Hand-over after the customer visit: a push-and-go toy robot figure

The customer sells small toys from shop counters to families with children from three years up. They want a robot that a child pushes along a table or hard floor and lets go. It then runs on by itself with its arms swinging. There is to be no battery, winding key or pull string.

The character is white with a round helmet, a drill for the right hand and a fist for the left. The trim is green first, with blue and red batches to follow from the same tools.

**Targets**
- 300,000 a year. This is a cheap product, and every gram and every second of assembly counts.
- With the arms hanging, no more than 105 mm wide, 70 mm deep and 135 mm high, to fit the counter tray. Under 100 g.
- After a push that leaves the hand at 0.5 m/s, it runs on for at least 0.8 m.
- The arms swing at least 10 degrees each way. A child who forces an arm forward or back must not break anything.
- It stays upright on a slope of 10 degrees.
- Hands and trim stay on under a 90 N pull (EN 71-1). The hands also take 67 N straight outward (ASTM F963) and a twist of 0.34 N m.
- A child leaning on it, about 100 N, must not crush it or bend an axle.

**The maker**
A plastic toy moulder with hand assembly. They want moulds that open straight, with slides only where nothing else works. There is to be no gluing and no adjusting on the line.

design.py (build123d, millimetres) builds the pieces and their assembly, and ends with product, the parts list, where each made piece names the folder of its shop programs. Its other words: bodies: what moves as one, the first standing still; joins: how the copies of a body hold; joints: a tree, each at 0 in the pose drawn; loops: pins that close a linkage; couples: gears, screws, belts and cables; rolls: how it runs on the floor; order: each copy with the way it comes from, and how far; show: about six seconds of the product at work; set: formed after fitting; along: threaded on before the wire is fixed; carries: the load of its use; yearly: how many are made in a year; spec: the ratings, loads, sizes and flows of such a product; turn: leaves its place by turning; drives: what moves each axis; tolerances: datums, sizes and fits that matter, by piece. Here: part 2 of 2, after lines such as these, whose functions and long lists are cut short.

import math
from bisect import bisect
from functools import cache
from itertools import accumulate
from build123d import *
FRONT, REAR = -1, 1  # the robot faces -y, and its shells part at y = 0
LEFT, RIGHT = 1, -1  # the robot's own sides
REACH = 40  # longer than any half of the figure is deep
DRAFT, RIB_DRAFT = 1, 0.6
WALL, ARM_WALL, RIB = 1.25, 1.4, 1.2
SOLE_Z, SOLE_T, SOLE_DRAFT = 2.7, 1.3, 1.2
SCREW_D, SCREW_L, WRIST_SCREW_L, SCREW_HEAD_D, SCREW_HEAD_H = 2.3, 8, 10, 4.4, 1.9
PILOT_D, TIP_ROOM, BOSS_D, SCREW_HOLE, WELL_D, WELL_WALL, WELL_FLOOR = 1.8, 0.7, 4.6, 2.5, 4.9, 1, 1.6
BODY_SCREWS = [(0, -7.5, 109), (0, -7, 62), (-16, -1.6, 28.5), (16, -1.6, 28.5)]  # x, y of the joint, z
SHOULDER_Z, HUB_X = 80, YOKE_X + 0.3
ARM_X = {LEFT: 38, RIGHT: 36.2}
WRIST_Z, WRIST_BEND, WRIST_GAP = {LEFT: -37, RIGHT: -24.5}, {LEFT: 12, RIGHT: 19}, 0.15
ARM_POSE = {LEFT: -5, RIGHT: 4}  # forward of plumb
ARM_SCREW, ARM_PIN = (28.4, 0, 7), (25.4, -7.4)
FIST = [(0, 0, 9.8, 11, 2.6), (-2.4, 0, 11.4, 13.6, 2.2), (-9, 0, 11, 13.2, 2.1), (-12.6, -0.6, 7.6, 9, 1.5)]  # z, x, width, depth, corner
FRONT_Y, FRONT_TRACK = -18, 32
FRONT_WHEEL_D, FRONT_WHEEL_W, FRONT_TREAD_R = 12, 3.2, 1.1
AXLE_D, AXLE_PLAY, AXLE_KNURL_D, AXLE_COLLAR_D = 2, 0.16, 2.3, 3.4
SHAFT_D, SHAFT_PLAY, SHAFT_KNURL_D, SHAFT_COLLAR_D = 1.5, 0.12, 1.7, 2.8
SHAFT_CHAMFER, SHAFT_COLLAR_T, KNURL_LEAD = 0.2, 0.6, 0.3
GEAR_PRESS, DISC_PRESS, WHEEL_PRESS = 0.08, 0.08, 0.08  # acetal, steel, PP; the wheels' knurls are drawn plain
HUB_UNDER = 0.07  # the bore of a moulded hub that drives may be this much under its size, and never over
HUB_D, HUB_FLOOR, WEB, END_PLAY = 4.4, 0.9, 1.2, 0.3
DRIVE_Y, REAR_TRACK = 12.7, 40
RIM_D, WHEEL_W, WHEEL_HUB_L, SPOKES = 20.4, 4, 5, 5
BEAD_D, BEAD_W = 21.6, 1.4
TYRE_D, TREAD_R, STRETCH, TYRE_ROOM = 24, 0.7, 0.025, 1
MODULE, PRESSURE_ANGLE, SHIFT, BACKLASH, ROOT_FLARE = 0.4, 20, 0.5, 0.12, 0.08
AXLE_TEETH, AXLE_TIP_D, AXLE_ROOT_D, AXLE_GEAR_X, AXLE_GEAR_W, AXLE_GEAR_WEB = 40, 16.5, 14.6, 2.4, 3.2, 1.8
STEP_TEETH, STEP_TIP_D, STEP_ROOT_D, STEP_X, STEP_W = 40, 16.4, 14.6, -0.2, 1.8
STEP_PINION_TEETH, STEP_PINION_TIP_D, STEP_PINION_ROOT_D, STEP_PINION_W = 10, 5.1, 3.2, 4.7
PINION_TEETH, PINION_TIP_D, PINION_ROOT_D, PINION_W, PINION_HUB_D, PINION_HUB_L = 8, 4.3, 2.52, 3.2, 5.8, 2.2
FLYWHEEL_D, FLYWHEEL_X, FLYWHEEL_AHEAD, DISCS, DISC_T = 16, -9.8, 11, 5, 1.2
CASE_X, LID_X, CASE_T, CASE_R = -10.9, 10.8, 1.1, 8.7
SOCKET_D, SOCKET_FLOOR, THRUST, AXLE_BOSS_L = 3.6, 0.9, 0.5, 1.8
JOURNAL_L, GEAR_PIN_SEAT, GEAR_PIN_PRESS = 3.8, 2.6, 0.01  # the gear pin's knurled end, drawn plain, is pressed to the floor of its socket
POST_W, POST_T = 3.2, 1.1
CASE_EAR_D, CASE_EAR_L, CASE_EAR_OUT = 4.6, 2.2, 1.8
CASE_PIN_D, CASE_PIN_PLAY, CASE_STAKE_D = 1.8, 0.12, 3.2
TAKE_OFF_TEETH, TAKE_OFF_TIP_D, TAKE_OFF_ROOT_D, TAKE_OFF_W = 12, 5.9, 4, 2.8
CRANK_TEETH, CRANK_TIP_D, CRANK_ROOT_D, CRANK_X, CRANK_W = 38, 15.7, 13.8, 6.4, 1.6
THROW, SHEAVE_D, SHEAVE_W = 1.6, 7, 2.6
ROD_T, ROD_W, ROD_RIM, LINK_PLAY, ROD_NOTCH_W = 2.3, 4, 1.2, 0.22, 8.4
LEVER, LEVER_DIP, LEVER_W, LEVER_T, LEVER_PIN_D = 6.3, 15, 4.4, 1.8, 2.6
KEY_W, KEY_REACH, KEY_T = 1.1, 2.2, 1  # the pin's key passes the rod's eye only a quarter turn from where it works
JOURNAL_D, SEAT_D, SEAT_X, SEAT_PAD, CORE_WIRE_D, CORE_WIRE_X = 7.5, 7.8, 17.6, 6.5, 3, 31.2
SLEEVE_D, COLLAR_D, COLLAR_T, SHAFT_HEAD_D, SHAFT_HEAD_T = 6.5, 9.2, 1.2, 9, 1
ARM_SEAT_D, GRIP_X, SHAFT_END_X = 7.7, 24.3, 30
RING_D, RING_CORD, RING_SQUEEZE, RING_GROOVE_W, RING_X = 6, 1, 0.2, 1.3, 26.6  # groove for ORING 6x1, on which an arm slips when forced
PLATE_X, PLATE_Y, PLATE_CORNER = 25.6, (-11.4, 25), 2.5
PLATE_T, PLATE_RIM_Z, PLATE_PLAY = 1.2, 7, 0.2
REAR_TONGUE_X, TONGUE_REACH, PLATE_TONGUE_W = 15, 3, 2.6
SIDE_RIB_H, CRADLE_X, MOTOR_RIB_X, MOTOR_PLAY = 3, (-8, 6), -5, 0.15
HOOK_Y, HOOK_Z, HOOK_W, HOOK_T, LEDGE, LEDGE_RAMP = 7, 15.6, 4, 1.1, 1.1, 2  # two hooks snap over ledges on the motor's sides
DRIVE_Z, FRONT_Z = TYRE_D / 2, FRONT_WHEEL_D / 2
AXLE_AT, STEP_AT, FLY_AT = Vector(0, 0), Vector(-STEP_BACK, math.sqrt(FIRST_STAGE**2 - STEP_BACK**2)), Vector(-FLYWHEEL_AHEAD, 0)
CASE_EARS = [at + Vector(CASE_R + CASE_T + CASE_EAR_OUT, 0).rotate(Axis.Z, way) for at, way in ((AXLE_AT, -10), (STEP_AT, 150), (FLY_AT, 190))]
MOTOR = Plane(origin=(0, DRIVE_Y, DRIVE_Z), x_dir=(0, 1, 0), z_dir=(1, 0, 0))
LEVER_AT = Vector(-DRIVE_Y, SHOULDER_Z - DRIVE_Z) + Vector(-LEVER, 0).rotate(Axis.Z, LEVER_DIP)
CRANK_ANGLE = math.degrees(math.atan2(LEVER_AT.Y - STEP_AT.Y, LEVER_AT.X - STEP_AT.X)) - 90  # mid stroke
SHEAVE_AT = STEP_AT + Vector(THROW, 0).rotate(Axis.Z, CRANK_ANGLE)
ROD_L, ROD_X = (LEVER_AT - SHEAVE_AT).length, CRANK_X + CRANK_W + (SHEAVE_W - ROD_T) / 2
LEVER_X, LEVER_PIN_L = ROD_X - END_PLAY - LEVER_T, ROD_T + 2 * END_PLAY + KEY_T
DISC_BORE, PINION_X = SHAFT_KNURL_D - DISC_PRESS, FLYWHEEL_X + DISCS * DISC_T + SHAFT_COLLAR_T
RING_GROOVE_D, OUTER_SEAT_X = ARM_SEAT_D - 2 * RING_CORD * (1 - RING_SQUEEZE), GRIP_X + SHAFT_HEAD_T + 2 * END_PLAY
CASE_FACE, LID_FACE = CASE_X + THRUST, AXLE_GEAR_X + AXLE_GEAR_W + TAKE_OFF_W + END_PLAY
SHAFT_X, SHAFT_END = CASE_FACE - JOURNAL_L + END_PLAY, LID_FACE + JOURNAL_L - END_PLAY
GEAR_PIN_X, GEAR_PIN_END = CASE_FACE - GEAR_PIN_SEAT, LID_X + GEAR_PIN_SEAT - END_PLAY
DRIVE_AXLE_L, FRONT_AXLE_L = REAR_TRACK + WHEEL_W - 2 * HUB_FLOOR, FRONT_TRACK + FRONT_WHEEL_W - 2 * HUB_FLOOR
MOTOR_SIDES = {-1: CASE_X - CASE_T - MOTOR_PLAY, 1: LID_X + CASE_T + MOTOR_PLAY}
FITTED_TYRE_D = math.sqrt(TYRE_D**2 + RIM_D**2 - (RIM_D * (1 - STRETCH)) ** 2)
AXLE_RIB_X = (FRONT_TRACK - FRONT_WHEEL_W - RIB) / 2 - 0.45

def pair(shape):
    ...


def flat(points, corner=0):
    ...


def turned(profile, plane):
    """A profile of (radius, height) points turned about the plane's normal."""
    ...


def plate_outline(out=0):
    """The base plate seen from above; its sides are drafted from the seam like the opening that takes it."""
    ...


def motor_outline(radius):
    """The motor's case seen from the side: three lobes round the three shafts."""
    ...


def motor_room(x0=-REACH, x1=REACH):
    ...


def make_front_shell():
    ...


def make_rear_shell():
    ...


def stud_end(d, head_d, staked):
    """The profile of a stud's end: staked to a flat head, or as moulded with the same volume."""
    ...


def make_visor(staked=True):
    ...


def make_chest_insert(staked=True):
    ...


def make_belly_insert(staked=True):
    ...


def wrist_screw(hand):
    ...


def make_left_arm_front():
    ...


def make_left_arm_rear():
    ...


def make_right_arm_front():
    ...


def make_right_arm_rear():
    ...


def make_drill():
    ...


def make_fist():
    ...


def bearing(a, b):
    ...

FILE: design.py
def gear_outline(teeth, shift, tip_d, root_d):
    """Involute spur teeth, the first on +x. The pinions are shifted out; the wheels carry the backlash and flare at the root."""
    angle, pitch = math.radians(PRESSURE_ANGLE), MODULE * teeth / 2
    base, root, tip = pitch * math.cos(angle), root_d / 2, tip_d / 2
    thick = MODULE * (math.pi / 2 + 2 * shift * math.tan(angle)) - BACKLASH * (shift < 0)

    def flank(r, way, turn):
        roll = math.acos(min(base / r, 1))
        half = thick / (2 * pitch) + math.tan(angle) - angle - math.tan(roll) + roll + ROOT_FLARE / r * (shift < 0 and r < base)
        return r * math.cos(turn + way * half), r * math.sin(turn + way * half)

    start, edges = max(base, root + 0.08), []
    for turn in (2 * math.pi * i / teeth for i in range(teeth)):
        up, down = ([flank(r, way, turn) for r in (root, start, (start + tip) / 2, tip)] for way in (-1, 1))
        edges += [Edge.make_line(up[0], up[1]), Edge.make_three_point_arc(*up[1:]), Edge.make_line(up[3], down[3]),
                  Edge.make_three_point_arc(*down[:0:-1]), Edge.make_line(down[1], down[0]),
                  Edge.make_line(down[0], flank(root, -1, turn + 2 * math.pi / teeth))]
    return Face(Wire(edges))


def bore(d, low, high, at=(0, 0)):
    """A through hole with a lead-in at each end."""
    r, lead = d / 2, 0.2
    return turned([(r + lead, low), (r, low + lead), (r, high - lead), (r + lead, high)], Plane.XY).moved(Location(Vector(at)))


def blind_bore(d, mouth, floor):
    """A hole with a lead-in, whose floor stops its shaft."""
    lead = math.copysign(0.2, floor - mouth)
    return turned([(d / 2 + 0.2, mouth), (d / 2, mouth + lead), (d / 2, floor)], Plane.XY)


@cache
def make_axle_gear():
    """Pressed on the axle's middle knurl, up to the collar; the small pinion on it turns the eccentric."""
    length = AXLE_GEAR_W + TAKE_OFF_W
    with BuildPart() as part:
        extrude(gear_outline(AXLE_TEETH, -SHIFT, AXLE_TIP_D, AXLE_ROOT_D), AXLE_GEAR_W, dir=(0, 0, 1))
        extrude(Plane.XY.offset(AXLE_GEAR_W) * gear_outline(TAKE_OFF_TEETH, SHIFT, TAKE_OFF_TIP_D, TAKE_OFF_ROOT_D), TAKE_OFF_W, dir=(0, 0, 1))
        with BuildSketch(Plane.XY.offset(AXLE_GEAR_WEB)):
            Circle(AXLE_ROOT_D / 2 - WEB)
            Circle(TAKE_OFF_TIP_D / 2 + 0.2, mode=Mode.SUBTRACT)
        extrude(amount=AXLE_GEAR_W, mode=Mode.SUBTRACT)
        Cylinder(AXLE_COLLAR_D / 2 + 0.15, SHAFT_COLLAR_T, align=(Align.CENTER, Align.CENTER, Align.MIN), mode=Mode.SUBTRACT)
        add(bore(AXLE_KNURL_D - GEAR_PRESS, SHAFT_COLLAR_T, length), mode=Mode.SUBTRACT)
    return part.part


@cache
def make_step_gear():
    with BuildPart() as part:
        extrude(gear_outline(STEP_TEETH, -SHIFT, STEP_TIP_D, STEP_ROOT_D), STEP_W, dir=(0, 0, 1))
        extrude(Plane.XY.offset(STEP_W) * gear_outline(STEP_PINION_TEETH, SHIFT, STEP_PINION_TIP_D, STEP_PINION_ROOT_D), STEP_PINION_W, dir=(0, 0, 1))
        add(bore(SHAFT_D + SHAFT_PLAY, 0, STEP_W + STEP_PINION_W), mode=Mode.SUBTRACT)
    return part.part


@cache
def make_flywheel_pinion():
    """Only the thick hub is pressed; the thin wall under the teeth lies free on the plain wire."""
    grip, free, length = (SHAFT_KNURL_D - GEAR_PRESS) / 2, SHAFT_D / 2 + 0.02, PINION_HUB_L + PINION_W
    with BuildPart() as part:
        Cylinder(PINION_HUB_D / 2, PINION_HUB_L, align=(Align.CENTER, Align.CENTER, Align.MIN))
        extrude(Plane.XY.offset(PINION_HUB_L) * gear_outline(PINION_TEETH, SHIFT, PINION_TIP_D, PINION_ROOT_D), PINION_W, dir=(0, 0, 1))
        add(turned([(grip + 0.2, 0), (grip, 0.2), (grip, PINION_HUB_L), (free, PINION_HUB_L + KNURL_LEAD), (free, length)], Plane.XY), mode=Mode.SUBTRACT)
    return part.part


@cache
def make_flywheel_disc():
    with BuildPart() as part:
        with BuildSketch():
            Circle(FLYWHEEL_D / 2)
            Circle(DISC_BORE / 2, mode=Mode.SUBTRACT)
        extrude(amount=DISC_T)
    return part.part


def wire_profile(d, start, end, steps=()):
    """A pointed wire as (radius, height) points, with the steps of its knurls and collar."""
    r, c = d / 2, SHAFT_CHAMFER
    return [(r - c, start), (r, start + c), *steps, (r, end - c), (r - c, end)]


def drive_axle_profile():
    r, knurl, collar = AXLE_D / 2, AXLE_KNURL_D / 2, AXLE_COLLAR_D / 2
    seat, end = AXLE_GEAR_X + SHAFT_COLLAR_T, AXLE_GEAR_X + AXLE_GEAR_W + TAKE_OFF_W - END_PLAY
    steps = [(r, AXLE_GEAR_X), (collar, AXLE_GEAR_X), (collar, seat), (knurl, seat), (knurl, end - KNURL_LEAD), (r, end)]
    return wire_profile(AXLE_D, -DRIVE_AXLE_L / 2, DRIVE_AXLE_L / 2, steps)


def flywheel_shaft_profile():
    """The discs come from one end and the pinion from the other, each over a cone and up to the collar."""
    r, knurl, collar = SHAFT_D / 2, SHAFT_KNURL_D / 2, SHAFT_COLLAR_D / 2
    seat, end = PINION_X - SHAFT_COLLAR_T, PINION_X + PINION_HUB_L
    steps = [(r, FLYWHEEL_X - KNURL_LEAD), (knurl, FLYWHEEL_X), (knurl, seat), (collar, seat), (collar, PINION_X), (knurl, PINION_X), (knurl, end - KNURL_LEAD), (r, end)]
    return wire_profile(SHAFT_D, SHAFT_X, SHAFT_END, steps)


def front_axle_profile():
    return wire_profile(AXLE_D, -FRONT_AXLE_L / 2, FRONT_AXLE_L / 2)


def gear_pin_profile():
    return wire_profile(SHAFT_D, GEAR_PIN_X, GEAR_PIN_END)


def wire_shaft(profile):
    with BuildPart() as part:
        with BuildSketch(Plane.XZ):
            Polygon((0, profile[0][1]), *profile, (0, profile[-1][1]), align=None)
        revolve(axis=Axis.Z)
    return part.part


@cache
def make_drive_axle():
    return wire_shaft(drive_axle_profile())


@cache
def make_front_axle():
    return wire_shaft(front_axle_profile())


@cache
def make_gear_pin():
    return wire_shaft(gear_pin_profile())


@cache
def make_flywheel_shaft():
    return wire_shaft(flywheel_shaft_profile())


@cache
def make_shoulder_wire():
    """Along x, inside the cross shaft."""
    with BuildPart() as part:
        Cylinder(CORE_WIRE_D / 2, 2 * CORE_WIRE_X, rotation=(0, 90, 0))
        chamfer(part.edges().filter_by(GeomType.CIRCLE), SHAFT_CHAMFER)
    return part.part


def case_plan(radius):
    """The case's outline with its three ears."""
    with BuildSketch() as sketch:
        add(motor_outline(radius))
        with Locations(*CASE_EARS):
            Circle(CASE_EAR_D / 2)
    return sketch.face()


def cone(at, d, start, end):
    """A drafted boss on the motor's axis `at`, d across at its end."""
    return turned([(d / 2 + abs(end - start) * math.tan(math.radians(DRAFT)), start), (d / 2, end)], Plane.XY).moved(Location(at))


def thrust_post(at, out, way, end):
    """A post from the case's floor, `out` beside a shaft, on whose end a gear's face runs."""
    face = flat([(out, -POST_W / 2), (out + POST_T, -POST_W / 2), (out + POST_T, POST_W / 2), (out, POST_W / 2)])
    return Solid.extrude_taper(-face.moved(Location((at.X, at.Y, end), way)), (0, 0, CASE_X - end), -RIB_DRAFT)


def ledge(face, way):
    """A ramp with a square top on one side of the motor, for a hook of the base plate."""
    top = HOOK_Z - DRIVE_Z
    section = Face(Wire.make_polygon([(HOOK_Y - DRIVE_Y - HOOK_W / 2, z, face + way * out)
                                      for z, out in ((top, 0), (top, LEDGE), (top - 0.5, LEDGE), (top - 0.5 - LEDGE_RAMP, 0))]))
    return Solid.extrude(section, (HOOK_W, 0, 0))


def rod_notch():
    """The rod leaves the case here."""
    face = flat([(SHEAVE_D / 2, -ROD_NOTCH_W / 2), (2 * CASE_R, -ROD_NOTCH_W / 2), (2 * CASE_R, ROD_NOTCH_W / 2), (SHEAVE_D / 2, ROD_NOTCH_W / 2)])
    return Solid.extrude(face.moved(Location((STEP_AT.X, STEP_AT.Y, ROD_X - 2 * END_PLAY), CRANK_ANGLE + 90)), (0, 0, REACH))


@cache
def make_motor_case(staked=True):
    floor = CASE_X - CASE_T
    sockets = ((FLY_AT, SHAFT_PLAY, JOURNAL_L), (STEP_AT, -GEAR_PIN_PRESS, GEAR_PIN_SEAT))
    with BuildPart() as part:
        # Cup, drafted from its mouth
        extrude(Plane.XY.offset(LID_X) * motor_outline(CASE_R + CASE_T), LID_X - floor, dir=(0, 0, -1), taper=RIB_DRAFT)
        with BuildSketch(Plane.XY.offset(LID_X)):
            with Locations(*CASE_EARS):
                Circle(CASE_EAR_D / 2)
        extrude(amount=CASE_EAR_L, dir=(0, 0, -1), taper=DRAFT)
        extrude(Plane.XY.offset(LID_X) * motor_outline(CASE_R), LID_X - CASE_X, dir=(0, 0, -1), taper=RIB_DRAFT, mode=Mode.SUBTRACT)
        add(rod_notch(), mode=Mode.SUBTRACT)
        # Bearing bosses, and the ledge for a hook
        for at, _, depth in sockets:
            add([cone(at, SOCKET_D, floor, CASE_FACE - depth - SOCKET_FLOOR), cone(at, SOCKET_D, CASE_X, CASE_FACE)])
        add([cone(AXLE_AT, HUB_D, floor, floor - AXLE_BOSS_L), ledge(floor, -1)])
        # Posts keep the two-step gear off the flywheel, and the axle gear off the two-step gear
        add([thrust_post(STEP_AT, SHAFT_D / 2 + 0.35, bearing(FLY_AT, STEP_AT), STEP_X - END_PLAY),
             thrust_post(AXLE_AT, AXLE_COLLAR_D / 2 + 0.4, bearing(STEP_AT, AXLE_AT), AXLE_GEAR_X - END_PLAY)])
        # Three studs, staked on the lid's open face
        stud = turned([*stud_end(CASE_PIN_D, CASE_STAKE_D, staked), (CASE_PIN_D / 2, CASE_T)], Plane((0, 0, LID_X + CASE_T), z_dir=(0, 0, -1)))
        add([stud.moved(Location(at)) for at in CASE_EARS])
        add([blind_bore(SHAFT_D + play, CASE_FACE, CASE_FACE - depth).moved(Location(at)) for at, play, depth in sockets], mode=Mode.SUBTRACT)
        add(bore(AXLE_D + AXLE_PLAY, floor - AXLE_BOSS_L, CASE_X), mode=Mode.SUBTRACT)
    return part.part


@cache
def make_motor_lid():
    top = LID_X + CASE_T
    sockets = ((FLY_AT, LID_FACE, JOURNAL_L), (STEP_AT, LID_X, GEAR_PIN_SEAT))
    with BuildPart() as part:
        extrude(Plane.XY.offset(LID_X) * case_plan(CASE_R + CASE_T), CASE_T, dir=(0, 0, 1))
        add([cone(AXLE_AT, TAKE_OFF_ROOT_D, LID_X, LID_FACE), cone(FLY_AT, SOCKET_D, LID_X, LID_FACE), ledge(top, 1)])
        add([cone(at, SOCKET_D, top, mouth + depth + SOCKET_FLOOR) for at, mouth, depth in sockets])
        add([blind_bore(SHAFT_D + SHAFT_PLAY, mouth, mouth + depth).moved(Location(at)) for at, mouth, depth in sockets], mode=Mode.SUBTRACT)
        add(bore(AXLE_D + AXLE_PLAY, LID_FACE, top), mode=Mode.SUBTRACT)
        add([blind_bore(CASE_PIN_D + CASE_PIN_PLAY, LID_X, top).moved(Location(at)) for at in CASE_EARS], mode=Mode.SUBTRACT)
    return part.part


@cache
def make_eccentric():
    """A gear with the sheave on its face, loose on the gear pin; the rod's strap runs between the gear and the lid."""
    r, top = SHEAVE_D / 2, CRANK_W + SHEAVE_W
    with BuildPart() as part:
        extrude(gear_outline(CRANK_TEETH, -SHIFT, CRANK_TIP_D, CRANK_ROOT_D), CRANK_W, dir=(0, 0, 1))
        add(turned([(r, CRANK_W), (r, top - 0.3), (r - 0.3, top)], Plane.XY).moved(Location((THROW, 0))))
        # Coring
        with BuildSketch(Plane.XY.offset(CRANK_W)):
            with Locations((THROW, 0)):
                Circle(r - WEB)
                Rectangle(REACH, REACH, align=(Align.MIN, Align.CENTER), mode=Mode.INTERSECT)
        extrude(amount=SHEAVE_W, mode=Mode.SUBTRACT)
        add(bore(SHAFT_D + SHAFT_PLAY, 0, top), mode=Mode.SUBTRACT)
    return part.part


@cache
def make_connecting_rod():
    strap, eye = SHEAVE_D + LINK_PLAY, LEVER_PIN_D + LINK_PLAY
    with BuildPart() as part:
        with BuildSketch() as plan:
            Circle(strap / 2 + ROD_RIM)
            with Locations((ROD_L, 0)):
                Circle(eye / 2 + ROD_RIM)
            Rectangle(ROD_L, ROD_W, align=(Align.MIN, Align.CENTER))
            fillet(plan.vertices().filter_by(lambda v: abs(abs(v.Y) - ROD_W / 2) < 0.01), ROD_W / 2)
        extrude(amount=ROD_T)
        add([bore(strap, 0, ROD_T), bore(eye, 0, ROD_T, (ROD_L, 0))], mode=Mode.SUBTRACT)
        # Way for the key on the lever's pin
        with BuildSketch():
            with Locations((ROD_L, 0)):
                Rectangle(KEY_REACH + LINK_PLAY, KEY_W + LINK_PLAY, align=(Align.MAX, Align.CENTER))
        extrude(amount=ROD_T, mode=Mode.SUBTRACT)
    return part.part


@cache
def make_cross_shaft():
    """Along x, with its lever toward -y; at each end a collar, a head that keeps the arm on, and the friction ring's groove."""
    r, collar, head, groove = JOURNAL_D / 2, SEAT_X - END_PLAY, GRIP_X + END_PLAY, RING_X - RING_GROOVE_W / 2
    half = [(SLEEVE_D / 2, collar - COLLAR_T), (COLLAR_D / 2, collar - COLLAR_T), (COLLAR_D / 2 - 0.1, collar), (r, collar),
            (r, head), (SHAFT_HEAD_D / 2, head), (SHAFT_HEAD_D / 2 - 0.1, head + SHAFT_HEAD_T), (r, head + SHAFT_HEAD_T),
            (r, groove), (RING_GROOVE_D / 2, groove), (RING_GROOVE_D / 2, groove + RING_GROOVE_W), (r, groove + RING_GROOVE_W),
            (r, SHAFT_END_X - 0.4), (r - 0.4, SHAFT_END_X)]
    pin, root = LEVER_PIN_D / 2, LEVER_X + LEVER_T
    with BuildPart() as part:
        add(turned([(d, -x) for d, x in reversed(half)] + half, Plane.YZ))
        with BuildSketch(Plane.YZ.offset(LEVER_X)):
            with Locations((-LEVER / 2, 0)):
                SlotCenterToCenter(LEVER, LEVER_W)
        extrude(amount=LEVER_T)
        add(turned([(pin, 0), (pin, LEVER_PIN_L), (pin - 0.3, LEVER_PIN_L + 0.3)], Plane.YZ.offset(root).shift_origin((root, -LEVER, 0))))
        with Locations((root + LEVER_PIN_L, -LEVER, 0)):
            Box(KEY_T, KEY_REACH, KEY_W, align=(Align.MAX, Align.MAX, Align.CENTER))
        add(make_shoulder_wire(), mode=Mode.SUBTRACT)
    return part.part


@cache
def make_drive_wheel():
    """The outer face is at z = 0; the traction ring's groove sits on the bead."""
    r, hub, mid = RIM_D / 2, HUB_D / 2, WHEEL_W / 2
    with BuildPart() as part:
        add(turned([(r - 0.2, 0), (r, 0.2), (r, mid - BEAD_W / 2), (BEAD_D / 2, mid - 0.2), (BEAD_D / 2, mid + 0.2), (r, mid + BEAD_W / 2),
                    (r, WHEEL_W), (r - WEB + 0.1, WHEEL_W), (r - WEB, WEB), (hub + 0.1, WEB), (hub, WHEEL_HUB_L)], Plane.XY))
        with BuildSketch(Plane.XY.offset(WEB)):
            with PolarLocations((r - WEB + hub) / 2, SPOKES):
                Rectangle(r - WEB - hub + 0.8, RIB)
        extrude(amount=WHEEL_W - WEB - 0.4)
        add(blind_bore(AXLE_D - WHEEL_PRESS, WHEEL_HUB_L, HUB_FLOOR), mode=Mode.SUBTRACT)
    return part.part


@cache
def make_traction_ring():
    """Drawn as moulded; stretched onto the rim it grows to FITTED_TYRE_D."""
    r, groove, mid = RIM_D * (1 - STRETCH) / 2, BEAD_D * (1 - STRETCH) / 2, WHEEL_W / 2
    with BuildPart() as part:
        with BuildSketch(Plane.XZ) as section:
            Polygon((r, 0.2), (TYRE_D / 2, 0.2), (TYRE_D / 2, WHEEL_W - 0.2), (r, WHEEL_W - 0.2), (r, mid + BEAD_W / 2),
                    (groove, mid + 0.2), (groove, mid - 0.2), (r, mid - BEAD_W / 2), align=None)
            fillet(section.vertices().group_by(Axis.X)[-1], TREAD_R)
        revolve(axis=Axis.Z)
    return part.part


@cache
def make_front_wheel():
    r, hub, dish = FRONT_WHEEL_D / 2, HUB_D / 2, (FRONT_WHEEL_W - WEB) / 2
    with BuildPart() as part:
        Cylinder(r, FRONT_WHEEL_W, align=(Align.CENTER, Align.CENTER, Align.MIN))
        fillet(part.edges().filter_by(GeomType.CIRCLE), FRONT_TREAD_R)
        with BuildSketch(Plane.XY, Plane.XY.offset(FRONT_WHEEL_W - dish)):
            Circle(r - 1.6)
            Circle(hub, mode=Mode.SUBTRACT)
        extrude(amount=dish, mode=Mode.SUBTRACT)
        add(blind_bore(AXLE_D - WHEEL_PRESS, FRONT_WHEEL_W, HUB_FLOOR), mode=Mode.SUBTRACT)
    return part.part


def beside_motor(section, way, width):
    """A section of (distance from the motor's side, height), drawn along y at one of the hooks."""
    face = Plane.XZ.offset(width / 2 - HOOK_Y) * flat([(MOTOR_SIDES[way] + way * out, z) for out, z in section])
    return Solid.extrude(face, (0, width, 0))


def hook_window(way):
    """The steel that forms a hook's barb comes up through the plate here."""
    barb = HOOK_Z + MOTOR_PLAY
    return beside_motor([(-1.5, 0), (LEDGE + 0.15, 0), (LEDGE, barb), (-1.2, barb)], way, HOOK_W + 0.6)


def tyre_notch():
    width = WHEEL_W + 2 * TYRE_ROOM
    return Solid.make_box(width, TYRE_D, PLATE_RIM_Z, Plane(((REAR_TRACK - width) / 2, DRIVE_Y, SOLE_Z + PLATE_T)))


@cache
def make_base_plate():
    floor, low = SOLE_Z + PLATE_T, FRONT_Z - AXLE_D / 2
    left, right, middle = MOTOR_SIDES[-1], MOTOR_SIDES[1], DRIVE_Y - FLYWHEEL_AHEAD / 2
    chord = lambda r: 2 * math.sqrt(r**2 - (DRIVE_Z - floor) ** 2)
    with BuildPart() as part:
        # Tray
        extrude(Plane.XY.offset(SOLE_Z) * plate_outline(), PLATE_RIM_Z - SOLE_Z, dir=(0, 0, 1))
        extrude(Plane.XY.offset(floor) * plate_outline(-PLATE_T), PLATE_RIM_Z - floor, dir=(0, 0, 1), taper=-DRAFT, mode=Mode.SUBTRACT)
        # Tongues; the front pair shuts the front axle in its slots
        with BuildSketch(Plane.XY.offset(low)):
            for x, y0, y1 in ((AXLE_RIB_X - 0.7, FRONT_Y + (AXLE_D + AXLE_PLAY) / 2, PLATE_Y[0] + 0.5), (REAR_TONGUE_X, PLATE_Y[1] - 0.5, PLATE_Y[1] + TONGUE_REACH)):
                with Locations((-x, (y0 + y1) / 2), (x, (y0 + y1) / 2)):
                    Rectangle(PLATE_TONGUE_W, y1 - y0)
        extrude(amount=PLATE_RIM_Z - low)
        # Two long ribs stiffen the tray and take the motor between them; two more cradle it
        with BuildSketch(Plane.XY.offset(floor)):
            with Locations(*((x, sum(PLATE_Y) / 2) for x in (left - RIB / 2, right + RIB / 2))):
                Rectangle(RIB, PLATE_Y[1] - PLATE_Y[0] - PLATE_T)
        extrude(amount=SIDE_RIB_H, taper=RIB_DRAFT)
        with BuildSketch(Plane.XY.offset(floor)):
            with Locations(*((x, sum(PLATE_Y) / 2) for x in CRADLE_X)):
                Rectangle(RIB, PLATE_Y[1] - PLATE_Y[0] - PLATE_T)
        extrude(amount=PLATE_RIM_Z - floor - 0.2, taper=RIB_DRAFT)
        add(motor_room(left + 0.2, right - 0.2), mode=Mode.SUBTRACT)
        # A hook on each long rib, which steps out round its foot
        barb, back = HOOK_Z + MOTOR_PLAY, LEDGE + HOOK_T
        for way in MOTOR_SIDES:
            add(beside_motor([(LEDGE, floor), (back + 0.2, floor), (back + 0.15, floor + SIDE_RIB_H), (LEDGE, floor + SIDE_RIB_H)], way, HOOK_W + 3))
            add(beside_motor([(0, floor), (back + 0.15, floor), (back - 0.05, barb + LEDGE_RAMP), (LEDGE, barb + LEDGE_RAMP), (0, barb + 0.3)], way, HOOK_W))
            add(hook_window(way), mode=Mode.SUBTRACT)
        # Windows for the motor's belly and the wheels; behind each tyre the rim is cut away
        with BuildSketch():
            with Locations(((left + right) / 2, middle)):
                Rectangle(right - left, FLYWHEEL_AHEAD + chord(CASE_R + CASE_T + MOTOR_PLAY) + 0.6)
            with Locations((-REAR_TRACK / 2, DRIVE_Y), (REAR_TRACK / 2, DRIVE_Y)):
                RectangleRounded(WHEEL_W + 2 * TYRE_ROOM, chord(FITTED_TYRE_D / 2 + TYRE_ROOM), 1)
        extrude(amount=PLATE_RIM_Z, mode=Mode.SUBTRACT)
        add(pair(tyre_notch()), mode=Mode.SUBTRACT)
    return part.part


@cache
def make_screw(length=SCREW_L):
    """TAPPING 2.3, pan head with a cross recess."""
    r, head = SCREW_D / 2, SCREW_HEAD_D / 2
    with BuildPart() as part:
        add(turned([(0.25, -length), (r, 0.8 * SCREW_D - length), (r, 0), (head, 0), (head, 1.1), (1.45, SCREW_HEAD_H)], Plane.XY))
        with BuildSketch(Plane.XY.offset(SCREW_HEAD_H)):
            Rectangle(2.4, 0.55)
            Rectangle(0.55, 2.4)
        extrude(amount=-1, mode=Mode.SUBTRACT)
    return part.part


def make_wrist_screw():
    return make_screw(WRIST_SCREW_L)


@cache
def make_friction_ring():
    """ORING 6x1."""
    with BuildPart() as part:
        Torus((RING_D + RING_CORD) / 2, RING_CORD / 2)
    return part.part


# ---- Assembly ----

def on_motor(at, x, turn=0):
    return MOTOR.location * Location((at.X, at.Y, x), (0, 0, turn))


def inward(y, z, x):
    """A wheel's place, with its outer face at x."""
    return Location((x, y, z), (0, -math.copysign(90, x), 0))


def meshed(turn, teeth, at, other_teeth, other_at):
    """How far the other gear is turned, so that its gap meets this one's tooth."""
    line = bearing(at, other_at)
    return line + 180 + 180 / other_teeth + (line - turn) * teeth / other_teeth


def arm_place(hand):
    return Location((0, 0, SHOULDER_Z), (-ARM_POSE[hand], 0, 0))


def hand_place(hand):
    return arm_place(hand) * Location((hand * ARM_X[hand], 0, WRIST_Z[hand]), (-WRIST_BEND[hand], 0, 0)) * Location((0, 0, -WRIST_GAP))


def screw_place(x, y, z, hand=LEFT):
    return Location((hand * x, y + WELL_FLOOR, z), (-90, 0, 0))


AXLE_TURN = meshed(CRANK_ANGLE, CRANK_TEETH, STEP_AT, TAKE_OFF_TEETH, AXLE_AT)
STEP_TURN = meshed(AXLE_TURN, AXLE_TEETH, AXLE_AT, STEP_PINION_TEETH, STEP_AT)
FLY_TURN = meshed(STEP_TURN, STEP_TEETH, STEP_AT, PINION_TEETH, FLY_AT)

if __name__ == "__main__":
    drive_wheels = [inward(DRIVE_Y, DRIVE_Z, side * (REAR_TRACK + WHEEL_W) / 2) for side in (LEFT, RIGHT)]
    front_wheels = [inward(FRONT_Y, FRONT_Z, side * (FRONT_TRACK + FRONT_WHEEL_W) / 2) for side in (LEFT, RIGHT)]
    screws = [screw_place(*screw) for screw in BODY_SCREWS] + [arm_place(hand) * screw_place(*ARM_SCREW, hand) for hand in (LEFT, RIGHT)]
    rings = [inward(0, SHOULDER_Z, hand * RING_X) for hand in (LEFT, RIGHT)]
    shoulders = Location((0, 0, SHOULDER_Z), (LEVER_DIP, 0, 0))
    assembly = Compound(children=[
        Location() * make_front_shell(),  # Front shell-1
        Location() * make_rear_shell(),  # Rear shell-1
        Location() * make_visor(),  # Visor-1
        Location() * make_chest_insert(),  # Chest insert-1
        Location() * make_belly_insert(),  # Belly insert-1
        arm_place(LEFT) * make_left_arm_front(),  # Left arm front-1
        arm_place(LEFT) * make_left_arm_rear(),  # Left arm rear-1
        arm_place(RIGHT) * make_right_arm_front(),  # Right arm front-1
        arm_place(RIGHT) * make_right_arm_rear(),  # Right arm rear-1
        hand_place(LEFT) * make_fist(),  # Fist-1
        hand_place(RIGHT) * make_drill(),  # Drill-1
        shoulders * make_cross_shaft(),  # Cross shaft-1
        shoulders * make_shoulder_wire(),  # Shoulder wire-1
        *[place * make_friction_ring() for place in rings],  # Friction ring
        on_motor(SHEAVE_AT, ROD_X, bearing(SHEAVE_AT, LEVER_AT)) * make_connecting_rod(),  # Connecting rod-1
        on_motor(STEP_AT, CRANK_X, CRANK_ANGLE) * make_eccentric(),  # Eccentric-1
        Location() * make_base_plate(),  # Base plate-1
        MOTOR.location * make_motor_case(),  # Motor case-1
        MOTOR.location * make_motor_lid(),  # Motor lid-1
        on_motor(AXLE_AT, 0) * make_drive_axle(),  # Drive axle-1
        on_motor(AXLE_AT, AXLE_GEAR_X, AXLE_TURN) * make_axle_gear(),  # Axle gear-1
        on_motor(STEP_AT, 0) * make_gear_pin(),  # Gear pin-1
        on_motor(STEP_AT, STEP_X, STEP_TURN) * make_step_gear(),  # Two-step gear-1
        on_motor(FLY_AT, 0) * make_flywheel_shaft(),  # Flywheel shaft-1
        *[on_motor(FLY_AT, FLYWHEEL_X + n * DISC_T) * make_flywheel_disc() for n in range(DISCS)],  # Flywheel disc
        on_motor(FLY_AT, PINION_X, FLY_TURN) * make_flywheel_pinion(),  # Flywheel pinion-1
        *[place * make_drive_wheel() for place in drive_wheels],  # Drive wheel
        *[place * make_traction_ring() for place in drive_wheels],  # Traction ring
        Location((0, FRONT_Y, FRONT_Z), (0, 90, 0)) * make_front_axle(),  # Front axle-1
        *[place * make_front_wheel() for place in front_wheels],  # Front wheel
        *[place * make_screw() for place in screws],  # Screw
        *[arm_place(hand) * screw_place(*wrist_screw(hand), hand) * make_wrist_screw() for hand in (LEFT, RIGHT)],  # Wrist screw
    ])


def made(folder, material, finish):
    return {"folder": folder, "material": material, "finish": finish}


def hinge(name, on, moves, at, **more):
    return {"name": name, "type": "hinge", "on": on, "moves": moves, "at": list(at), "axis": [1, 0, 0], **more}


def motor_point(at, x=0):
    return tuple(on_motor(at, x).position)


def arm_way(hand, side):
    return list(Vector(0, side, 0).rotate(Axis.X, -ARM_POSE[hand]))


def arm_steps(hand, arm, tool, screws):
    """The hand is laid on the front half's peg, and both go onto the shaft together."""
    onto_peg = list(Vector(0, 1, 0).rotate(Axis.X, -ARM_POSE[hand] - WRIST_BEND[hand]))
    return [{"group": f"{arm} hand", "steps": [{"put": [f"{arm} arm front-1"]}, put(tool, onto_peg, 15)]},
            put(f"@{arm} hand", arm_way(hand, FRONT), 25),
            put(f"{arm} arm rear-1", arm_way(hand, REAR), 25),
            {"put": screws, "from": arm_way(hand, REAR), "travel": 25}]


def hand_pulls(hand, copy):
    """Ten-second proof loads: 90 N along the arm (EN 71-1) and 67 N outward (ASTM F963); pulled fore or aft, the shoulder slips."""
    grip = (hand_place(hand) * Location((0, 0, FIST[2][0]))).position
    return [{"on": copy, "newtons": 90, "at": list(grip), "way": list(Vector(0, grip.Y, grip.Z - SHOULDER_Z).normalized())},
            {"on": copy, "newtons": 67, "at": list(grip), "way": [hand, 0, 0]}]


def pressed_bore(d, z):
    return {"features": [{"at": [0, 0, z], "d": d, "size": [-HUB_UNDER, 0]}]}


def put(copy, way, travel):
    return {"put": [copy], "from": way, "travel": travel}


WHITE, GREEN, NATURAL, PLATED = "#f4f4f6 plastic", "#62c81e plastic", "#ece8dc plastic", "zinc steel"
FLYWHEEL = [f"Flywheel disc-{n + 1}" for n in range(DISCS)]
WIRE, ACETAL = "steel C45", "acetal (POM)"
X_PLUS, X_MINUS, AHEAD, BEHIND, ABOVE = [1, 0, 0], [-1, 0, 0], [0, -1, 0], [0, 1, 0], [0, 0, 1]

product = {
    "name": "Push-and-go flywheel toy robot",
    "yearly": 300000,
    "pieces": {
        "Front shell": made("front_shell", "ABS", WHITE),
        "Rear shell": made("rear_shell", "ABS", WHITE),
        "Visor": {**made("visor", "ABS", GREEN), "set": True},
        "Chest insert": {**made("chest_insert", "ABS", GREEN), "set": True},
        "Belly insert": {**made("belly_insert", "ABS", GREEN), "set": True},
        "Left arm front": made("left_arm_front", "ABS", WHITE),
        "Left arm rear": made("left_arm_rear", "ABS", WHITE),
        "Right arm front": made("right_arm_front", "ABS", WHITE),
        "Right arm rear": made("right_arm_rear", "ABS", WHITE),
        "Fist": made("fist", "ABS", GREEN),
        "Drill": made("drill", "ABS", GREEN),
        "Cross shaft": made("cross_shaft", ACETAL, NATURAL),
        "Shoulder wire": made("shoulder_wire", "spring steel", "blackened steel"),
        "Connecting rod": made("connecting_rod", "ABS", WHITE),
        "Eccentric": made("eccentric", "PA6", NATURAL),
        "Base plate": made("base_plate", "ABS", WHITE),
        "Motor case": {**made("motor_case", "HIPS", NATURAL), "set": True},
        "Motor lid": made("motor_lid", "HIPS", NATURAL),
        "Drive axle": made("drive_axle", WIRE, PLATED),
        "Axle gear": made("axle_gear", ACETAL, NATURAL),
        "Gear pin": made("gear_pin", WIRE, PLATED),
        "Two-step gear": made("step_gear", "PA6", NATURAL),
        "Flywheel shaft": made("flywheel_shaft", WIRE, PLATED),
        "Flywheel disc": made("flywheel_disc", "galvanised steel DX51D", PLATED),
        "Flywheel pinion": made("flywheel_pinion", ACETAL, NATURAL),
        "Drive wheel": made("drive_wheel", "PP", GREEN),
        "Traction ring": made("traction_ring", "TPE", "black rubber"),
        "Front axle": made("front_axle", WIRE, PLATED),
        "Front wheel": made("front_wheel", "PP", GREEN),
        "Friction ring": {"bought": "ORING 6x1"},
        "Screw": {"bought": "TAPPING 2.3x8"},
        "Wrist screw": {"bought": "TAPPING 2.3x10"},
    },
    "bodies": {
        "body": ["Front shell-1", "Rear shell-1"],
        "drive axle": ["Drive axle-1", "Axle gear-1", "Drive wheel-1", "Drive wheel-2", "Traction ring-1", "Traction ring-2"],
        "eccentric": ["Eccentric-1"],
        "two-step gear": ["Two-step gear-1"],
        "flywheel": ["Flywheel shaft-1", *FLYWHEEL, "Flywheel pinion-1"],
        "front axle": ["Front axle-1", "Front wheel-1", "Front wheel-2"],
        "rod": ["Connecting rod-1"],
        "cross shaft": ["Cross shaft-1", "Shoulder wire-1", "Friction ring-1", "Friction ring-2"],
        "left arm": ["Left arm front-1", "Left arm rear-1", "Fist-1", "Screw-5", "Wrist screw-1"],
        "right arm": ["Right arm front-1", "Right arm rear-1", "Drill-1", "Screw-6", "Wrist screw-2"],
    },
    "joins": [
        *([f"{name}-1", "Front shell-1", "stake"] for name in ("Visor", "Chest insert", "Belly insert")),
        ["Motor case-1", "Motor lid-1", "stake"],
        *([copy, "Base plate-1", "snap"] for copy in ("Motor case-1", "Motor lid-1")),
        ["Cross shaft-1", "Shoulder wire-1", "overmould"],
        ["Gear pin-1", "Motor case-1", "press"],
        *([copy, "Drive axle-1", "press"] for copy in ("Axle gear-1", "Drive wheel-1", "Drive wheel-2")),
        *([copy, "Flywheel shaft-1", "press"] for copy in (*FLYWHEEL, "Flywheel pinion-1")),
        *([f"Traction ring-{n}", f"Drive wheel-{n}", "press"] for n in (1, 2)),  # stretched over the bead
        *([f"Front wheel-{n}", "Front axle-1", "press"] for n in (1, 2)),
    ],
    "joints": [
        hinge("drive axle", "body", "drive axle", motor_point(AXLE_AT)),
        hinge("two-step gear", "body", "two-step gear", motor_point(STEP_AT)),
        hinge("flywheel", "body", "flywheel", motor_point(FLY_AT)),
        hinge("front axle", "body", "front axle", (0, FRONT_Y, FRONT_Z)),
        hinge("eccentric", "body", "eccentric", motor_point(STEP_AT, CRANK_X + CRANK_W)),
        hinge("rod", "eccentric", "rod", motor_point(SHEAVE_AT, ROD_X + ROD_T / 2)),
        hinge("shoulders", "body", "cross shaft", (0, 0, SHOULDER_Z)),
        hinge("left shoulder", "cross shaft", "left arm", (RING_X, 0, SHOULDER_Z), holds_by=["Friction ring-1", "Left arm front-1"]),
        hinge("right shoulder", "cross shaft", "right arm", (-RING_X, 0, SHOULDER_Z), holds_by=["Friction ring-2", "Right arm front-1"]),
    ],
    "loops": [{"between": ["rod", "cross shaft"], "at": list(motor_point(LEVER_AT, ROD_X + ROD_T / 2)), "axis": [1, 0, 0]}],
    "couples": [
        {"follows": "two-step gear", "drive": "drive axle", "ratio": -AXLE_TEETH / STEP_PINION_TEETH, "between": ["Two-step gear-1", "Axle gear-1"]},
        {"follows": "flywheel", "drive": "two-step gear", "ratio": -STEP_TEETH / PINION_TEETH, "between": ["Flywheel pinion-1", "Two-step gear-1"]},
        {"follows": "eccentric", "drive": "drive axle", "ratio": -TAKE_OFF_TEETH / CRANK_TEETH, "between": ["Eccentric-1", "Axle gear-1"]},
    ],
    # Nothing is powered: a push spins up the flywheel, which then drives wheels and arms through the same gears; no drive is listed
    "drives": [],
    "rolls": {"along": AHEAD, "wheels": [["drive axle", "Traction ring-1"], ["front axle", "Front wheel-1"]], "driven_by": "drive axle"},
    "order": [
        put("Front shell-1", BEHIND, 40),
        {"put": ["Visor-1", "Chest insert-1", "Belly insert-1"], "from": AHEAD, "travel": 20},
        {"group": "front wheels", "steps": [{"put": ["Front axle-1"]}, put("Front wheel-1", X_PLUS, 8), put("Front wheel-2", X_MINUS, 8)]},
        put("@front wheels", BEHIND, 40),
        {"group": "flywheel", "steps": [{"put": ["Flywheel shaft-1"]}, put("Flywheel pinion-1", X_PLUS, 18),
                                        *(put(copy, X_MINUS, 14) for copy in reversed(FLYWHEEL))]},
        {"group": "geared axle", "steps": [{"put": ["Drive axle-1"]}, put("Axle gear-1", X_PLUS, 22)]},
        *({"group": f"wheel {n}", "steps": [{"put": [f"Drive wheel-{n}"]}, put(f"Traction ring-{n}", way, 8)]} for n, way in ((1, X_PLUS), (2, X_MINUS))),
        {"group": "motor", "steps": [
            {"put": ["Motor case-1"]}, put("@flywheel", X_PLUS, 30), put("Gear pin-1", X_PLUS, 30), put("Two-step gear-1", X_PLUS, 18),
            put("@geared axle", X_PLUS, 38), put("Eccentric-1", X_PLUS, 18), put("Connecting rod-1", X_PLUS, 18), put("Motor lid-1", X_PLUS, 18),
            put("@wheel 1", X_PLUS, 10), put("@wheel 2", X_MINUS, 10)]},
        {"group": "shoulders", "steps": [{"put": ["Shoulder wire-1"]}, put("Cross shaft-1", X_PLUS, 65),
                                         put("Friction ring-1", X_PLUS, 8), put("Friction ring-2", X_MINUS, 8)]},
        # The motor snaps in and the lever's key locks in the rod, so the chassis is carried by its plate and its cross shaft
        {"group": "chassis", "steps": [{"put": ["Base plate-1"]}, put("@motor", ABOVE, 20),
                                       {"put": ["@shoulders"], "path": [[-LEVER_PIN_L - 0.5, 0, 0], [0, 0, 15]],
                                        "turn": {"at": list(motor_point(LEVER_AT, ROD_X)), "axis": X_PLUS, "angle": bearing(SHEAVE_AT, LEVER_AT) - LEVER_DIP}}]},
        put("@chassis", BEHIND, 45),
        put("Rear shell-1", BEHIND, 45),
        {"put": [f"Screw-{n}" for n in range(1, 5)], "from": BEHIND, "travel": 45},
        *arm_steps(LEFT, "Left", "Fist-1", ["Screw-5", "Wrist screw-1"]),
        *arm_steps(RIGHT, "Right", "Drill-1", ["Screw-6", "Wrist screw-2"]),
    ],
    "show": [{"move": {"drive axle": 360 * CRANK_TEETH / TAKE_OFF_TEETH}, "seconds": 2.2, "steady": True},
             {"move": {"right shoulder": -60, "left shoulder": -25}, "seconds": 0.8},
             {"move": {"drive axle": 720 * CRANK_TEETH / TAKE_OFF_TEETH}, "seconds": 2.2, "steady": True},
             {"move": {"right shoulder": 0, "left shoulder": 0}, "seconds": 0.8}],
    "tolerances": {
        "Axle gear": pressed_bore(AXLE_KNURL_D - GEAR_PRESS, AXLE_GEAR_W),
        "Flywheel pinion": pressed_bore(SHAFT_KNURL_D - GEAR_PRESS, PINION_HUB_L / 2),
        "Drive wheel": pressed_bore(AXLE_D - WHEEL_PRESS, WHEEL_HUB_L / 2),
    },
    "carries": [{"on": ["Front shell-1", "Rear shell-1"], "newtons": 100}],  # a child who leans on it
    "spec": {
        "size": [95, 63, 120],
        "grams": 70,
        "loads": [*hand_pulls(LEFT, "Fist-1"), *hand_pulls(RIGHT, "Drill-1")],
    },
}
